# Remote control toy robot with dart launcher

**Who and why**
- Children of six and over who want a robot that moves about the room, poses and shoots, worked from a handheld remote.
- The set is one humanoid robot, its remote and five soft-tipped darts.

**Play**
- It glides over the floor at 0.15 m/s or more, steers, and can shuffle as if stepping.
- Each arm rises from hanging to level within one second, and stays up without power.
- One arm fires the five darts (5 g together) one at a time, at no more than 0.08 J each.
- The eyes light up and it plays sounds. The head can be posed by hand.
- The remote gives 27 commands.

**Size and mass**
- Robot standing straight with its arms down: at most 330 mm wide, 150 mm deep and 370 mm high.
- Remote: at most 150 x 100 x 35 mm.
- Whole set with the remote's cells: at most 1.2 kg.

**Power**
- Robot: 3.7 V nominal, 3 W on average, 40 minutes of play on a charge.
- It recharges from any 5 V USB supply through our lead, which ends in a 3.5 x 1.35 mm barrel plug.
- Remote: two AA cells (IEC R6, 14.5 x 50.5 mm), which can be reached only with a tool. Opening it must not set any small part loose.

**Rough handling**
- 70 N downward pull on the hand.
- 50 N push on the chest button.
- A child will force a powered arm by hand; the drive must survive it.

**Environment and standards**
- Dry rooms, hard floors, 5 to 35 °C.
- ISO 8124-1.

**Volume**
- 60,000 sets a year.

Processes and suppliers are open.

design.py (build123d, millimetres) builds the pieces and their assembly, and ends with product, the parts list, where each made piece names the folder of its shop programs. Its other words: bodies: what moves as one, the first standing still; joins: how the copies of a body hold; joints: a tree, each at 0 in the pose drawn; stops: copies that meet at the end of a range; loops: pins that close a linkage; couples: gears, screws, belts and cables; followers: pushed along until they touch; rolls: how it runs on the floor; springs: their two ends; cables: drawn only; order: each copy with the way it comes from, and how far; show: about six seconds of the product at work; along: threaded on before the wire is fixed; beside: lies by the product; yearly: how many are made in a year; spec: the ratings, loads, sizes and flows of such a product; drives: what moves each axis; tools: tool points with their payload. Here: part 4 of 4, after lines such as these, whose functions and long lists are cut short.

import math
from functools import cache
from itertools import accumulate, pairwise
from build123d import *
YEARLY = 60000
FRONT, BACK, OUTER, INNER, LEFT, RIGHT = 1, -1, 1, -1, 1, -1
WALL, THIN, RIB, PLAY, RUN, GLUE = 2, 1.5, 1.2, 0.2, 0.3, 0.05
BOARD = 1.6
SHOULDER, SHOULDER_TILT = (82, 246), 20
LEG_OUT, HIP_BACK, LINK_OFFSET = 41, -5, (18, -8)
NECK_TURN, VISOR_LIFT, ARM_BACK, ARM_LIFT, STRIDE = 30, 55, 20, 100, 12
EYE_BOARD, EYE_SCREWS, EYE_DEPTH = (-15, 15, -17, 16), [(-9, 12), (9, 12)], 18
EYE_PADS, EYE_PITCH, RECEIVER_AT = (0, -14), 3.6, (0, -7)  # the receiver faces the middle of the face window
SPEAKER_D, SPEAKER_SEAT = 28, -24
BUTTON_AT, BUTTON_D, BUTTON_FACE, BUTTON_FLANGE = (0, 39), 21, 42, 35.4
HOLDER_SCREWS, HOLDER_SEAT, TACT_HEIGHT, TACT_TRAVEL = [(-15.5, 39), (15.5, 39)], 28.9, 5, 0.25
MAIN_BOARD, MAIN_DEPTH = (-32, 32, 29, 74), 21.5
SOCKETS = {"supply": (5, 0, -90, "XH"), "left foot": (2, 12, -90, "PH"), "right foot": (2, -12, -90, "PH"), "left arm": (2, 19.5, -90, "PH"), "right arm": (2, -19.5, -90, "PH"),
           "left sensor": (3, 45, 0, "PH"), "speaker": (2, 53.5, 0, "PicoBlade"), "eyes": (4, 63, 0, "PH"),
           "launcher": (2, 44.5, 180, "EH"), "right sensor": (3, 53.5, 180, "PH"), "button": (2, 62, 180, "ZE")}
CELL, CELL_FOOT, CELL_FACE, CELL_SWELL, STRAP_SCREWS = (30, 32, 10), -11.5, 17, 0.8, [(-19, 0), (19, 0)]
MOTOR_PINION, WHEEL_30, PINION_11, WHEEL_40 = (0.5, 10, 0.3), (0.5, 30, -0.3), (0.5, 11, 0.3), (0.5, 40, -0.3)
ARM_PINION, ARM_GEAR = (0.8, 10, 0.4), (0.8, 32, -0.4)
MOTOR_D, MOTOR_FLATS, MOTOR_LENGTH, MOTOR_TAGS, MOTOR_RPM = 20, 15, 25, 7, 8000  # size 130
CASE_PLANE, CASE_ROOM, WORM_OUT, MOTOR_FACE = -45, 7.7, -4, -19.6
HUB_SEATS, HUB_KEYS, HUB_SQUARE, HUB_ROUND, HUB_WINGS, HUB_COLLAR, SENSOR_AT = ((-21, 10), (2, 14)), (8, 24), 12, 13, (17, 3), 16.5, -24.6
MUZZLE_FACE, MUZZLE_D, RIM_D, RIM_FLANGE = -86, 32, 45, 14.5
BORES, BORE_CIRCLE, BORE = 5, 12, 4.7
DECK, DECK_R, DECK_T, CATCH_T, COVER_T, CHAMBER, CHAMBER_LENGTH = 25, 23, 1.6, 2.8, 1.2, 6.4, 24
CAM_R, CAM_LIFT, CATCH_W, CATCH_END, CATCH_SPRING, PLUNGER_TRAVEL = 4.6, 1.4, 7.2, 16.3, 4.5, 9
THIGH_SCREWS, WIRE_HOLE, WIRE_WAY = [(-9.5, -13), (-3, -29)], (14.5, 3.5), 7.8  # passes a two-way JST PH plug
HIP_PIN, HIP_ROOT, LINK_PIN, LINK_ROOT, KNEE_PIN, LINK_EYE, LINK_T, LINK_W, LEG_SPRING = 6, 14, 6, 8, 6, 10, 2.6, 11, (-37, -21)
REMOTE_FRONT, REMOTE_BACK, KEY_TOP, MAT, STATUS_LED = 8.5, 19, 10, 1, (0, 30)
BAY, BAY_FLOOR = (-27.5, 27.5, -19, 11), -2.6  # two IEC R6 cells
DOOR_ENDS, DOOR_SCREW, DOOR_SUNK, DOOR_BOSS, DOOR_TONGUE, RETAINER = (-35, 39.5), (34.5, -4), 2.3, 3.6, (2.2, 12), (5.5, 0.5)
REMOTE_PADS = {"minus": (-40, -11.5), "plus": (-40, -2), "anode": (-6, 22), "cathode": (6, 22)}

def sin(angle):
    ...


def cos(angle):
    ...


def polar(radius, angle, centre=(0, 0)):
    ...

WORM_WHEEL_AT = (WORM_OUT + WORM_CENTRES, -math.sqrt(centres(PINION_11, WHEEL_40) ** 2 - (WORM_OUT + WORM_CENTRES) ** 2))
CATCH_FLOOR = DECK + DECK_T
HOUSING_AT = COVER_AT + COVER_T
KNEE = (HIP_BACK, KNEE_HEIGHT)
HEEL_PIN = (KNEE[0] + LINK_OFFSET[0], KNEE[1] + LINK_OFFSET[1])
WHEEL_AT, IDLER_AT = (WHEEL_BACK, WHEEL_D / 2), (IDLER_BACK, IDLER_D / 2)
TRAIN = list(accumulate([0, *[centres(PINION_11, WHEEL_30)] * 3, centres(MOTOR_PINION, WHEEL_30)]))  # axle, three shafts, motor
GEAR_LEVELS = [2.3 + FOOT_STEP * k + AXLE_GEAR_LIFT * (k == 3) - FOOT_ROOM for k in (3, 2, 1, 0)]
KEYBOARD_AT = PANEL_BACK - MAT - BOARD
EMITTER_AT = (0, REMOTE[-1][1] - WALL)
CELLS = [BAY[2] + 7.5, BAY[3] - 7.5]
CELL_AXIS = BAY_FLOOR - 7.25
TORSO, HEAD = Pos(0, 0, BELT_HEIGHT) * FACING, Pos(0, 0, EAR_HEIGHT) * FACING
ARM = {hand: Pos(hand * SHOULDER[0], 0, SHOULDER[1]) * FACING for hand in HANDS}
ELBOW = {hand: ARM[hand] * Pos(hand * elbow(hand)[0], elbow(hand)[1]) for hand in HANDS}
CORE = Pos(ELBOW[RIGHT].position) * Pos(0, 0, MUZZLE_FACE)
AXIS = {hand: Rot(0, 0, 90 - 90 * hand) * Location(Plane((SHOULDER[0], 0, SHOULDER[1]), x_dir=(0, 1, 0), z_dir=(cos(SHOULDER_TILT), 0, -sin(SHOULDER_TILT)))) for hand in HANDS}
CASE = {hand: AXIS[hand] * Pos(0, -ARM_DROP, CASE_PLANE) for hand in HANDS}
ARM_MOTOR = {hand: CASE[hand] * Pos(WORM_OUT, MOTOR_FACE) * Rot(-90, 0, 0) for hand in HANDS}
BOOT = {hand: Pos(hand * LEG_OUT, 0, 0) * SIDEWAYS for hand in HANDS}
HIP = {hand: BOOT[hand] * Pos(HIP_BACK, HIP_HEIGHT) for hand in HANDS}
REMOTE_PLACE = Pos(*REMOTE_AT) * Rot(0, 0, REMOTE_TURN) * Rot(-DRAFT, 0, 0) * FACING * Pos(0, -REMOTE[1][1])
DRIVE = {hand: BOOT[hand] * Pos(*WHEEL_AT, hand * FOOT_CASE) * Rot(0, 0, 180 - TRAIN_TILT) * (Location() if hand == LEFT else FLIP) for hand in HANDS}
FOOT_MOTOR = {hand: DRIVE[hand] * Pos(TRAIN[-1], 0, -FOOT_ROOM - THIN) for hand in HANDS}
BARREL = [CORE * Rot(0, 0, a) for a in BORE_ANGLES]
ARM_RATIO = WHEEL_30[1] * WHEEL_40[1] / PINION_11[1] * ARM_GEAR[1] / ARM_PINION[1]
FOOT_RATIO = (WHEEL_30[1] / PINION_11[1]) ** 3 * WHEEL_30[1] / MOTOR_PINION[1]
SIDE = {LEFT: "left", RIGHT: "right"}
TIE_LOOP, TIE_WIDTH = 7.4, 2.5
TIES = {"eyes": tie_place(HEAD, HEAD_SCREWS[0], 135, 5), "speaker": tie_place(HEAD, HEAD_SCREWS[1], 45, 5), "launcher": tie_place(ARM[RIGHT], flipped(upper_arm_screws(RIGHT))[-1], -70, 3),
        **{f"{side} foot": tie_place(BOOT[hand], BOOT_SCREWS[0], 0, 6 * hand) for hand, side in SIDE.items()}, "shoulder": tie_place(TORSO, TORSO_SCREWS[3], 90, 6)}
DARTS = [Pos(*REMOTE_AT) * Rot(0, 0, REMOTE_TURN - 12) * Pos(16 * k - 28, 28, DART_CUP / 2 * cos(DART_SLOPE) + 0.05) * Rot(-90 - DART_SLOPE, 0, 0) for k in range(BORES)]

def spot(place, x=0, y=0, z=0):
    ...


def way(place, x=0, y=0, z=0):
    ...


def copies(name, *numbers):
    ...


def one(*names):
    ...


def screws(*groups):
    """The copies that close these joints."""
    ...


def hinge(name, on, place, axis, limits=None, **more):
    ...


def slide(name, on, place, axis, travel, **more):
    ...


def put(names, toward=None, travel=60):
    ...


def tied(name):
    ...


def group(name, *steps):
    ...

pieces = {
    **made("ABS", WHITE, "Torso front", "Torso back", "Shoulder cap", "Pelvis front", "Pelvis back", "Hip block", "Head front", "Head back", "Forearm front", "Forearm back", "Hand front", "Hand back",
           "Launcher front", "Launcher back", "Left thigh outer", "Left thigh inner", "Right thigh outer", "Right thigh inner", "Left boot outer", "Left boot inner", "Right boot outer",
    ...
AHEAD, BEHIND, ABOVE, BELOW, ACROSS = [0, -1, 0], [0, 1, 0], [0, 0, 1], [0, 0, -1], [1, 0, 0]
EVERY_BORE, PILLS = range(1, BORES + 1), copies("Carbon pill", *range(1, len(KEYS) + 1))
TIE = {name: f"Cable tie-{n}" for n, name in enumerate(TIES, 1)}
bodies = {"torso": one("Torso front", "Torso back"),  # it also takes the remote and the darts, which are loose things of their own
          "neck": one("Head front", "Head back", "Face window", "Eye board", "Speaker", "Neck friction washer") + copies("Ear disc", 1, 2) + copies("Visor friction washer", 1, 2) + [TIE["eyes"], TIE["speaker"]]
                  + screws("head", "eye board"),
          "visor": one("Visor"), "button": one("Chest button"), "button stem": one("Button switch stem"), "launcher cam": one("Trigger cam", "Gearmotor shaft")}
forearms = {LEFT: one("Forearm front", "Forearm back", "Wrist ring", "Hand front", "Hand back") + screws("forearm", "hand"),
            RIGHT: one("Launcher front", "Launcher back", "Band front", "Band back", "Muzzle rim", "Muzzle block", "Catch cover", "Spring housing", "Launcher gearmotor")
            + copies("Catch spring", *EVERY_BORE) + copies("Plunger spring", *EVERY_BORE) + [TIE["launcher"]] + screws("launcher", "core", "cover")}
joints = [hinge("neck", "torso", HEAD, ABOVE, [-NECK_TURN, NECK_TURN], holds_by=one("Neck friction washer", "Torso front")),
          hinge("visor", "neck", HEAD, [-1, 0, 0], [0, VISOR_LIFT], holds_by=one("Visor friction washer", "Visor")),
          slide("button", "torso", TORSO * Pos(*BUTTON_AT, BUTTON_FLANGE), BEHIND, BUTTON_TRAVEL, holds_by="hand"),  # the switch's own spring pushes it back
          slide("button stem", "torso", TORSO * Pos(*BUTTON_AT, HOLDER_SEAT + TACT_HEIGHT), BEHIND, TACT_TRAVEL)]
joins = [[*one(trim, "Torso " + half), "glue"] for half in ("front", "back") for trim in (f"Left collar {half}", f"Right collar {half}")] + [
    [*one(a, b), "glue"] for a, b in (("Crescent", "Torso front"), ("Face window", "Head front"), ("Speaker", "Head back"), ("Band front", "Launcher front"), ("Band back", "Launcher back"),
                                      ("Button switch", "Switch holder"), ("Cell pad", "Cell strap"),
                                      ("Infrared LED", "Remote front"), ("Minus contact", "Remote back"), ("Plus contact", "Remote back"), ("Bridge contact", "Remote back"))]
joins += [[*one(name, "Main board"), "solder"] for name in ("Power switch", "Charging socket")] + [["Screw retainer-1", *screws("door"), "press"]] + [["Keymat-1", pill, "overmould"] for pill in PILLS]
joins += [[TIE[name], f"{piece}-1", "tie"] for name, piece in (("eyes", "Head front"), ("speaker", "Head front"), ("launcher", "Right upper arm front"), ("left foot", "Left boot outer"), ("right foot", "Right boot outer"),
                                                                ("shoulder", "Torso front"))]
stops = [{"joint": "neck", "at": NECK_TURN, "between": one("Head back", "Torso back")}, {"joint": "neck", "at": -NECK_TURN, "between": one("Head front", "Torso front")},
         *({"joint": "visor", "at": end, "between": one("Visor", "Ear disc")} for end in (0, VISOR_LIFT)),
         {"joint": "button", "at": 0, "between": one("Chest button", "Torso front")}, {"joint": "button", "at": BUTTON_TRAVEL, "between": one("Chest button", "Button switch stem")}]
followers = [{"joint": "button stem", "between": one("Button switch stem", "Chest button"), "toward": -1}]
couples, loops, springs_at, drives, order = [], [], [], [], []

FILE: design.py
for n, (hand, side) in enumerate(SIDE.items(), 1):
    Side, out, inward = side.title(), [hand, 0, 0], [-hand, 0, 0]
    mine = lambda *names: [f"{name}-{n}" for name in names]
    shoulder, spindle, worm_wheel, worm, hip, knee, link, wheel, idler, rotor = (f"{side} {name}" for name in ("shoulder", "spindle", "worm wheel", "worm", "hip", "knee", "link", "wheel", "idler", "foot rotor"))
    upper, thighs, boots = one(f"{Side} upper arm front", f"{Side} upper arm back"), one(f"{Side} thigh outer", f"{Side} thigh inner"), one(f"{Side} boot outer", f"{Side} boot inner")
    gears, shafts, caps = (copies(name, *range(first, first + count)) for name, first, count in (("Compound gear", 3 * n, 3), ("Gear shaft", 3 * n, 3), ("Joint cap", 4 * n - 3, 4)))
    foot_motor, foot_shaft, panel = f"Motor-{n + 2}", f"Motor shaft-{n + 2}", f"{Side} thigh panel-1"
    stages = [f"{side} foot gear {k}" for k in (1, 2, 3)]
    # The arm's gear turns with the arm until the clutch slips, and then on the hub
    bodies |= {shoulder: upper + mine("Arm hub", "Arm gear", "Clutch dog", "Clutch spring", "E-clip", "Potentiometer rotor") + forearms[hand] + screws(f"{side} upper arm"),
               spindle: mine("Shoulder spindle"), worm_wheel: mine("Compound gear"), worm: mine("Worm", "Motor shaft"),
               hip: thighs + [panel] + mine("Leg spring") + screws(f"{side} thigh"), link: mine("Leg link"),
               knee: boots + caps + shafts + [foot_motor, TIE[f"{side} foot"]] + mine("Foot case", "Foot lid", "Idler axle") + screws(f"{side} boot", f"{side} foot drive", f"{side} foot lid"),
               wheel: mine("Wheel", "Tyre", "Drive axle", "Axle gear"), idler: mine("Idler"), rotor: [foot_shaft] + mine("Motor pinion"), **{stage: [gear] for stage, gear in zip(stages, gears)}}
    lift, swing, outward = way(AXIS[hand], z=-hand), [-STRIDE, STRIDE], way(AXIS[hand], z=1)
    joints += [hinge(shoulder, "torso", AXIS[hand], lift, [-ARM_BACK, ARM_LIFT]), hinge(spindle, "torso", CASE[hand], lift), hinge(worm_wheel, "torso", CASE[hand] * Pos(*WORM_WHEEL_AT), lift),
               hinge(worm, "torso", ARM_MOTOR[hand], way(ARM_MOTOR[hand], z=-hand)),
               hinge(hip, "torso", HIP[hand], [-1, 0, 0], swing), hinge(knee, hip, BOOT[hand] * Pos(*KNEE), [-1, 0, 0], swing), hinge(link, "torso", HIP[hand] * Pos(*LINK_OFFSET), [-1, 0, 0], swing),
               hinge(wheel, knee, BOOT[hand] * Pos(*WHEEL_AT), ACROSS), hinge(idler, knee, BOOT[hand] * Pos(*IDLER_AT), ACROSS),
               *(hinge(name, knee, DRIVE[hand] * Pos(u, 0, level), ACROSS) for name, u, level in zip(stages + [rotor], TRAIN[1:], GEAR_LEVELS[1:] + GEAR_LEVELS[-1:]))]
    loops.append({"between": [link, knee], "at": spot(BOOT[hand], *HEEL_PIN), "axis": ACROSS})
    stops += [{"joint": hip, "at": end, "between": [thighs[1], "Hip block-1"]} for end in swing]
    springs_at.append({"copy": f"Leg spring-{n}", "from": [hip, spot(HIP[hand], LINK_OFFSET[0], LEG_SPRING[0])], "to": [link, spot(HIP[hand], LINK_OFFSET[0], LEG_SPRING[1])], "window": True})
    couples += [{"follows": spindle, "drive": shoulder, "ratio": -ARM_GEAR[1] / ARM_PINION[1], "between": mine("Shoulder spindle", "Arm gear")},
                {"follows": worm_wheel, "drive": spindle, "ratio": -WHEEL_40[1] / PINION_11[1], "between": mine("Compound gear", "Shoulder spindle")},
                {"follows": worm, "drive": worm_wheel, "ratio": WHEEL_30[1], "between": mine("Worm", "Compound gear")}]
    train, names = mine("Axle gear") + gears + mine("Motor pinion"), [wheel] + stages + [rotor]
    couples += [{"follows": names[k + 1], "drive": names[k], "ratio": -WHEEL_30[1] / pinion[1], "between": [train[k + 1], train[k]]} for k, pinion in enumerate([PINION_11] * 3 + [MOTOR_PINION])]
    drives += [{"joint": shoulder, "by": mine("Motor", "Motor shaft"), "rated": 0.15, "peak": 0.23, "speed": round(6 * MOTOR_RPM / ARM_RATIO)},
               {"joint": wheel, "by": [foot_motor, foot_shaft], "rated": 0.06, "peak": 0.09, "speed": round(6 * MOTOR_RPM / FOOT_RATIO)}]
    joins += [[*pressed, "press"] for pressed in (mine("Worm", "Motor shaft"), [f"Motor pinion-{n}", foot_shaft], mine("Axle gear", "Drive axle"), mine("Wheel", "Drive axle"), mine("Tyre", "Wheel"))]
    joins += [[*glued, "glue"] for glued in ([panel, thighs[0]], [f"Ear disc-{n}", "Head front-1"], [f"Shoulder cap-{n}", "Torso front-1"], *([cap, boots[k // 2]] for k, cap in enumerate(caps)))]
    order += [group(f"{side} arm motor", put(mine("Motor", "Motor shaft")), put(mine("Worm"), way(ARM_MOTOR[hand], z=1), 15)),
              group(f"{side} gearbox", put(mine("Shoulder case")), *(put(name, outward, 30) for name in (mine("Gear shaft"), mine("Compound gear"), f"@{side} arm motor", mine("Shoulder spindle"), mine("Shoulder lid"), screws(f"{side} gearbox")))),
              group(f"{side} hub", put(mine("Arm hub")), *(put(mine(name), way(AXIS[hand], z=-1), 30) for name in ("Clutch spring", "Clutch dog", "Arm gear")), put(mine("E-clip"), way(AXIS[hand], x=-1), 18),
                    put(mine("Shoulder potentiometer", "Potentiometer rotor"), way(AXIS[hand], z=-1), 10)),
              group(f"{side} upper arm", put(upper[0]), *[tied("launcher")] * (hand == RIGHT), put(f"@{side} hub", BEHIND, 30), put(upper[1], BEHIND, 30), put(screws(f"{side} upper arm"), BEHIND, 30)),
              group(f"{side} link", put(mine("Leg link")), put(mine("Leg spring"), out, 10)),
              group(f"{side} thigh", put(thighs[0]), put(f"@{side} link", inward, 30), put(thighs[1], inward, 30), put(screws(f"{side} thigh"), inward, 30)),
              group(f"{side} foot motor", put([foot_motor, foot_shaft]), put(mine("Motor pinion"), out, 12)),
              group(f"{side} axle", put(mine("Drive axle")), put(mine("Axle gear"), out, 20)),
              group(f"{side} idler", put(mine("Idler")), put(mine("Idler axle"), inward, 30)),
              group(f"{side} wheel", put(mine("Wheel")), put(mine("Tyre"), inward, 15)),
              group(f"{side} foot gearbox", put(mine("Foot case")), *(put(name, out, 45) for name in (shafts, *gears[::-1], f"@{side} axle", mine("Foot lid"), screws(f"{side} foot lid"))),
                    put(f"@{side} wheel", inward, 20)),  # the axle's other end stands out of the lid, on the press's anvil
              group(f"{side} leg", put(boots[0]), *(put(name, inward, 70) for name in (f"@{side} foot gearbox", screws(f"{side} foot drive"), f"@{side} foot motor", f"@{side} idler", f"@{side} thigh")),
                    tied(f"{side} foot"), *(put(name, inward, 70) for name in (boots[1], screws(f"{side} boot"), caps[2:])), put(caps[:2], out, 15))]

joints.append(hinge("launcher cam", "right shoulder", CORE * Pos(0, 0, CATCH_FLOOR), ABOVE))
drives.append({"joint": "launcher cam", "by": one("Launcher gearmotor", "Gearmotor shaft"), "rated": 0.08, "peak": 0.15, "speed": 144})
for n, barrel in enumerate(BARREL, 1):
    catch, plunger, level = f"catch {n}", f"plunger {n}", CATCH_FLOOR + 1.5
    bodies |= {catch: [f"Catch-{n}"], plunger: [f"Plunger-{n}"]}
    joints += [slide(catch, "right shoulder", barrel * Pos(BORE_CIRCLE, 0, level), way(barrel, x=1), CAM_LIFT + PLAY),
               slide(plunger, "right shoulder", barrel * Pos(BORE_CIRCLE, 0, HOUSING_AT), ABOVE, PLUNGER_TRAVEL)]  # the dart's tail cocks it
    joins.append([f"Dart cup-{n}", f"Dart stem-{n}", "overmould"])
    order.append(group(f"dart {n}", put(f"Dart stem-{n}"), put(f"Dart cup-{n}", way(DARTS[n - 1], z=-1), 15)))
    followers.append({"joint": catch, "between": [f"Catch-{n}", "Trigger cam-1"], "toward": -1})
    stops += [{"joint": plunger, "at": 0, "between": [f"Plunger-{n}", "Catch cover-1"]}, {"joint": plunger, "at": PLUNGER_TRAVEL, "between": [f"Plunger-{n}", "Spring housing-1"]}]
    springs_at += [{"copy": f"Catch spring-{n}", "from": ["right shoulder", spot(barrel, CATCH_END + CATCH_SPRING, 0, level)], "to": [catch, spot(barrel, CATCH_END, 0, level)]},
                   {"copy": f"Plunger spring-{n}", "from": ["right shoulder", spot(barrel, BORE_CIRCLE, 0, HOUSING_AT + CHAMBER_LENGTH + 0.1)], "to": [plunger, spot(barrel, BORE_CIRCLE, 0, HOUSING_AT + WALL)]}]

REMOTE_REAR, DOOR_SWING = way(REMOTE_PLACE, z=-1), 10
order += [
    group("launcher core", put("Spring housing-1"),  # it is built with the muzzle upward, so that each piece lies in its place
          *(put(name, BELOW, 30) for name in (one("Launcher gearmotor", "Gearmotor shaft"), copies("Plunger spring", *EVERY_BORE), copies("Plunger", *EVERY_BORE), "Catch cover-1", screws("cover"),
                                              "Trigger cam-1", copies("Catch", *EVERY_BORE), copies("Catch spring", *EVERY_BORE), "Muzzle block-1")),
          put(screws("core"), ABOVE, 35), put("Muzzle rim-1", BELOW, 20)),
    group("right arm", put("Launcher front-1"), *(put(name, BEHIND) for name in ("@launcher core", "@right upper arm", "Launcher back-1", screws("launcher"), "Band back-1")), put("Band front-1", AHEAD)),
    group("hand", put("Hand front-1"), put("Hand back-1", BEHIND, 20), put(screws("hand"), BEHIND, 20), put("Wrist ring-1", ABOVE, 25)),
    group("left arm", put("Forearm front-1"), *(put(name, BEHIND) for name in ("@hand", "@left upper arm", "Forearm back-1", screws("forearm")))),
    group("face", put("Head front-1"), *(put(name, BEHIND, 40) for name in ("Face window-1", "Eye board-1", screws("eye board"))), tied("eyes"), tied("speaker")),
    group("back of head", put("Head back-1"), put("Speaker-1", AHEAD, 30)),
    *(group(f"{side} ear", put(f"Ear disc-{n}"), put(f"Visor friction washer-{n}", [-hand, 0, 0], 12)) for n, (hand, side) in enumerate(SIDE.items(), 1)),
    group("head", put("@face"), put("@back of head", BEHIND), put(screws("head"), BEHIND), put("Visor-1", AHEAD), *(put(f"@{side} ear", [hand, 0, 0], 15) for hand, side in SIDE.items()), put("Neck friction washer-1", BELOW, 15)),
    *(group(f"{side} side", put(f"@{side} arm"), put(f"@{side} gearbox", way(AXIS[hand], z=-1), 20)) for hand, side in SIDE.items()),
    group("button switch", put("Switch holder-1"), put(one("Button switch", "Button switch stem"), AHEAD, 10)),
    group("strap", put("Cell strap-1"), put("Cell pad-1", AHEAD, 10)),
    group("main board", put("Main board-1"), put(one("Power switch", "Charging socket"), BEHIND, 10)),
    group("legs", put("Hip block-1"), *(put(name, [hand, 0, 0], 40) for n, (hand, side) in enumerate(SIDE.items(), 1) for name in (f"@{side} leg", f"Hip washer-{n}", screws(f"{side} hip"), f"{side.title()} thigh panel-1"))),
    group("keymat", put("Keymat-1"), put(PILLS, REMOTE_REAR, 5)),
    group("remote keys", put("Remote front-1"), *(put(name, REMOTE_REAR, 20) for name in ("@keymat", "Remote board-1", "Infrared LED-1"))),
    group("door", put("Battery door-1"), put(screws("door"), REMOTE_REAR, 15), put("Screw retainer-1", way(REMOTE_PLACE, z=1), 10)),
    group("remote back", put("Remote back-1"), put(one("Minus contact", "Plus contact", "Bridge contact"), REMOTE_REAR, 25)),
    group("remote", put("@remote keys"), *(put(name, REMOTE_REAR, 30) for name in ("@remote back", screws("remote")))),
    put("Torso front-1"),
    *(put(name, BEHIND, 80) for name in ("Chest button-1", "@button switch", screws("holder"), "Lithium cell-1", "@strap", screws("strap"), "@left side", "@right side")), tied("shoulder"),
    *(put(name, BEHIND, 80) for name in ("@head", "Board bracket-1", screws("bracket"), "@main board", screws("main board"))),
    put("Pelvis front-1", AHEAD), put("@legs", BEHIND, 120), put(screws("hip block"), BEHIND),  # now every lead is plugged in, on the open back, and the robot is tried
    *(put(name, BEHIND, 80) for name in ("Torso back-1", screws("torso"), "Pelvis back-1", screws("pelvis"), one("Left collar back", "Right collar back"))),
    put(one("Left collar front", "Right collar front", "Crescent") + copies("Shoulder cap", 1, 2), AHEAD, 40),
    *(put(f"@dart {n}", ABOVE) for n in EVERY_BORE), put("@remote", AHEAD), put(copies("AA cell", 1, 2), REMOTE_REAR, 30),
    {"put": ["@door"], "path": [way(REMOTE_PLACE, x=DOOR_TONGUE[0] * cos(DOOR_SWING), z=-DOOR_TONGUE[0] * sin(DOOR_SWING)), way(REMOTE_PLACE, z=-20)],
     "turn": {"at": spot(REMOTE_PLACE, DOOR_ENDS[0], 0, THIN - REMOTE_BACK), "axis": way(REMOTE_PLACE, y=1), "angle": DOOR_SWING}}]

# Electrics
#   VBAT  3.0 to 4.2 V from the lithium cell, through a JST XH plug with two 3 A contacts a pole, a 4 A resettable fuse, a guard and a load MOSFET; the slide switch only works that one's gate.
#         Walking draws 0.9 A. With all four motors at their rating, launcher and speaker, it is 3.3 A; with all four chopped at 0.9 A, which gives the drives their peak, 4.3 A (6 C).
#   Charging: 5 V from a plain USB lead, through a diode to charger U7, 0.4 A, which reads the cell's thermistor. The socket is dead without the lead, and with it the drives stay asleep.
#   3V0   main board's regulator, 60 mA: controller, sound memory, both potentiometers, eye board.
#   Left motors: DRV8833PWP U2, 1.5 A a bridge, sockets "left arm" and "left foot".   Right motors: U3, sockets "right arm" and "right foot".
#   Launcher motor, 0.3 A: MOSFET Q1, socket "launcher"; its current, read at shunt R13, tells the controller when the cam has tripped a catch.
#   Potentiometers: two ADC inputs, sockets "left sensor" and "right sensor".
#   Speaker, 0.3 A: amplifier U5, socket "speaker".                Eye LEDs, 25 mA, and infrared receiver: an output and an input, socket "eyes".
#   Chest button: input, socket "button"; it, a driver's fault, a hot cell and the remote's stop key put both drivers to sleep. The slide switch cuts everything.
#   Remote: 3 V from two AA cells, 50 mA in pulses, to its board and on to the infrared LED.
# Each lead ends at the main board in a keyed plug: JST PH with two ways for the four motors, three for the potentiometers and four for the eyes, JST EH for the launcher,
# JST ZE for the button and Molex PicoBlade for the speaker. The plugs and the bought USB lead are not drawn
CORE_D = 0.9


def leads(colours, *runs, terminals=None, d=CORE_D):
    """Cores side by side through runs of points, each run (body, frame, points). terminals: one for each core, in the last run's frame."""
    colours = colours.split()
    route = [(name, Vector(spot(frame, *p)), frame) for name, frame, run in runs for p in run]
    across, rows = (route[1][1] - route[0][1]).cross(Vector(BEHIND)), []
    for k, (name, p, frame) in enumerate(route):
        if frame in TIES.values():  # the cores lie flat on the boss
            across = Vector(way(frame, y=math.copysign(1, across.dot(Vector(way(frame, y=1))))))
        heading = (route[min(k + 1, len(route) - 1)][1] - route[max(k - 1, 0)][1]).normalized()
        across = (across - heading * across.dot(heading)).normalized()
        rows.append([(name, p + across * d * (n - (len(colours) - 1) / 2)) for n in range(len(colours))])
    if terminals:
        rows.append([(runs[-1][0], p) for p in sorted((Vector(spot(runs[-1][1], *p)) for p in terminals), key=across.dot)])
    return [{"d": d, "finish": f"{colour} plastic", "through": smoothly(core)} for colour, core in zip(colours, zip(*rows))]


def smoothly(core):
    ahead = [(b - a).normalized() for (_, a), (_, b) in pairwise(core)]
    headings = [(a + b).normalized() for a, b in zip(ahead[:1] + ahead, ahead + ahead[-1:])]
    return [[name, [round(v, 2) for v in p], [round(v, 3) for v in heading]] for (name, p), heading in zip(core, headings)]


def socket_mouth(name):
    _, along, facing, _ = SOCKETS[name]
    return (along, MAIN_BOARD[2]) if facing == -90 else (MAIN_BOARD[1] * cos(facing), along)


def from_socket(name, *points, hand=LEFT):
    """A run in the torso from one of the main board's sockets; points are given as on the left side."""
    mouth, level = socket_mouth(name), -MAIN_DEPTH - BOARD - 0.5
    return "torso", TORSO, [(*mouth, level), (*polar(2, SOCKETS[name][2], mouth), level)] + [(hand * x, y, z) for x, y, z in points]


def through_tie(body, name, way=1):
    """A run beside the boss that a cable tie goes round, toward the tie's +z or -z."""
    return body, TIES[name], [(TIE_LOOP / 2 - 1.1, 0, z) for z in (-0.5, TIE_WIDTH + 0.5)[::way]]


CELL_TOP, RIGHT_HUB = (CELL_FOOT + CELL[1], CELL_FACE - CELL[2] / 2), ARM[RIGHT] * Rot(0, 0, SHOULDER_TILT)
cables = [*leads("black black white red red", from_socket("supply", (0, 24, -20), (0, 24.5, -8), (0, 26.5, 6), (0, 24, 12), (0, *CELL_TOP)), d=1.2),
          *leads("white white", from_socket("button", (36, 62.5, -21), (32, 64, -18), (24, 62.5, -18), (15, 53, -17.5), (3.5, 48.5, -17), (0, 45.5, -12), (0, 43, 5), (0, 39, 20), hand=RIGHT),
                 terminals=[(x, BUTTON_AT[1], HOLDER_SEAT - 3) for x in (-1, 1)]),
          *leads("red black yellow green", from_socket("eyes", (36, 63, -21), (32, 63, -18), (16, 64, -17.5), (6, 66, -17), (2, 68, -12), (2, 72, -2), (1, 78, 3)),
                 ("neck", HEAD, [(0, -30, 2), (3, -22, -2), (9.5, -19.5, -3)]), through_tie("neck", "eyes"), ("neck", HEAD, [(10, -18, 11), (4, -15, 10.5), (*EYE_PADS, 12.5)]),
                 terminals=[(EYE_PADS[0] + EYE_PITCH * (k - 1.5), EYE_PADS[1], EYE_DEPTH - BOARD) for k in range(4)]),
          *leads("white white", from_socket("speaker", (36, 53.5, -21), (32, 54, -18), (14, 57.5, -17.5), (1, 61, -17), (-2.5, 65.5, -13), (-2.5, 71, -5), (-1, 78, -3)),
                 ("neck", HEAD, [(-1, -30, -1), (-4, -23, 7), (-9, -20, 12)]), through_tie("neck", "speaker", -1), ("neck", HEAD, [(-9, -17, -4), (-2, -11, -10), (0, -10, -15)]),
                 terminals=[(x, -9.5, SPEAKER_SEAT + 3) for x in (-3, 3)]),
          *leads("red blue", from_socket("launcher", (38, 46, -21), (44, 50, -13), (49, 47, -5), (53.5, 45.9, -3.5), (63.5, 43.5, -2), hand=RIGHT), through_tie("torso", "shoulder"),
                 ("torso", RIGHT_HUB, [(1, -26, 13), (-4, -21.5, 17), (-4.9, -15, 16.5), (-4.9, -12, 10)]),  # this loop, between the hub's seat and the dome, is the arm's slack
                 ("right shoulder", RIGHT_HUB, [(-5.2, -15.5, -1), (-9.5, -17, -5), (-14.5, -15.3, -4.3), (-19, -13.3, -1.2), (-24, -12.5, 0)]), through_tie("right shoulder", "launcher"),
                 ("right shoulder", ELBOW[RIGHT], [(6.5, 7, 6), (7, 0, 2), (7, -13, 0), (2, -21, 0)]),
                 terminals=[(x, MUZZLE_FACE + HOUSING_AT + 26, 0) for x in (-3.5, 3.5)])]
for hand, side in SIDE.items():
    behind_motor = -MOTOR_LENGTH - 2
    cables += leads("red black", from_socket(f"{side} arm", (18, 21, -19), (18.5, 15, -hand * WORM_OUT - 8), hand=hand),
                    terminals=[spot(TORSO.inverse() * ARM_MOTOR[hand], x, 0, behind_motor) for x in (-MOTOR_TAGS, MOTOR_TAGS)])
    cables += leads("red yellow black", from_socket(f"{side} sensor", (39, SOCKETS[f"{side} sensor"][1] + 1, -22), (46, 57, -17), (54, 65, -13), (57.4, 68.6, -9.5), hand=hand),
                    terminals=[spot(TORSO.inverse() * AXIS[hand], 6 * hand, y, SENSOR_AT + 0.9) for y in (-5.4, -4.2, -3)])
    cables += leads("blue white", from_socket(f"{side} foot", (11, 21, -18), (13, 12, -8), (12, 0, -2), (5, -7, -4), (3.5, -15, -4), (5, -24, -6), (13, -26.5, -9.5), (25, -26.5, -9.5), hand=hand),
                    (f"{side} hip", HIP[hand], [(*WIRE_HOLE, -9 * hand), (12, -0.5, -5.5 * hand), (10.3, -5, -4 * hand), (6.8, -15, -3 * hand), (6, -28, -3 * hand), (6, -46, -3 * hand)]),
                    (f"{side} knee", BOOT[hand], [(1, 88, -2 * hand), (-6, 78, 8 * hand), (-13.5, 71.5, 12.5 * hand)]), through_tie(f"{side} knee", f"{side} foot", -hand),
                    (f"{side} knee", BOOT[hand], [(-14, 66, -6 * hand), (-4, 52, -24 * hand)]),
                    terminals=[spot(BOOT[hand].inverse() * FOOT_MOTOR[hand], x, 0, behind_motor) for x in (-MOTOR_TAGS, MOTOR_TAGS)])
for pad, y, colour in (("minus", CELLS[0], "black"), ("plus", CELLS[1], "red")):
    cables += leads(colour, ("torso", REMOTE_PLACE, [(BAY[0] + 0.3, y, CELL_AXIS + 9.5), (BAY[0] - 3, y, 1), (REMOTE_PADS[pad][0] + 3, REMOTE_PADS[pad][1], 1.6), (*REMOTE_PADS[pad], KEYBOARD_AT)]))
for pad, x, colour in (("anode", -1.3, "red"), ("cathode", 1.3, "black")):
    cables += leads(colour, ("torso", REMOTE_PLACE, [(x, EMITTER_AT[1] - 1, 0), (x, 31, 0), (REMOTE_PADS[pad][0] * 0.8, 25, 1), (*REMOTE_PADS[pad], KEYBOARD_AT)]))

product = {
    "name": "Aerla+ remote-control toy robot with dart launcher", "yearly": YEARLY, "pieces": pieces, "bodies": bodies, "joins": joins, "joints": joints, "stops": stops, "loops": loops,
    "couples": couples, "followers": followers, "springs": springs_at, "drives": drives, "cables": cables, "order": order,
    "rolls": {"along": AHEAD, "wheels": [[f"{side} {joint}", f"{piece}-{n}"] for n, side in enumerate(SIDE.values(), 1) for joint, piece in (("wheel", "Tyre"), ("idler", "Idler"))]},
    "tools": [{"on": "Muzzle block-1", "at": spot(CORE, 0, -MUZZLE_D / 2), "payload_kg": 0.005}],
    "beside": one("Remote front", "Remote back") + copies("Dart stem", *EVERY_BORE) + copies("Dart cup", *EVERY_BORE),
    "show": [{"move": {"roll": -120, "left hip": 10, "right hip": -10, "left shoulder": -15, "right shoulder": 30}, "seconds": 1},
             {"move": {"roll": -60, "left hip": -10, "right hip": 10, "left shoulder": 45, "right shoulder": -15, "neck": 25}, "seconds": 1},
             {"move": {"roll": 0, "left hip": 0, "right hip": 0, "left shoulder": 100, "right shoulder": 90, "neck": -25, "visor": 50}, "light": True, "seconds": 1.2},
             {"move": {"launcher cam": 360, "left shoulder": 20}, "seconds": 2.5, "steady": True},
             {"move": {"left shoulder": 0, "right shoulder": 0, "neck": 0, "visor": 0}, "seconds": 1}],
    "spec": {"grams": 1030, "volts": 3.7, "watts": 3, "run_hours": 0.67, "use": "toy",
             "loads": [{"on": "Hand front-1", "newtons": 70, "way": BELOW}, {"joint": "button", "newtons": 50}]},  # the pull of ISO 8124-1, and a hard push
}
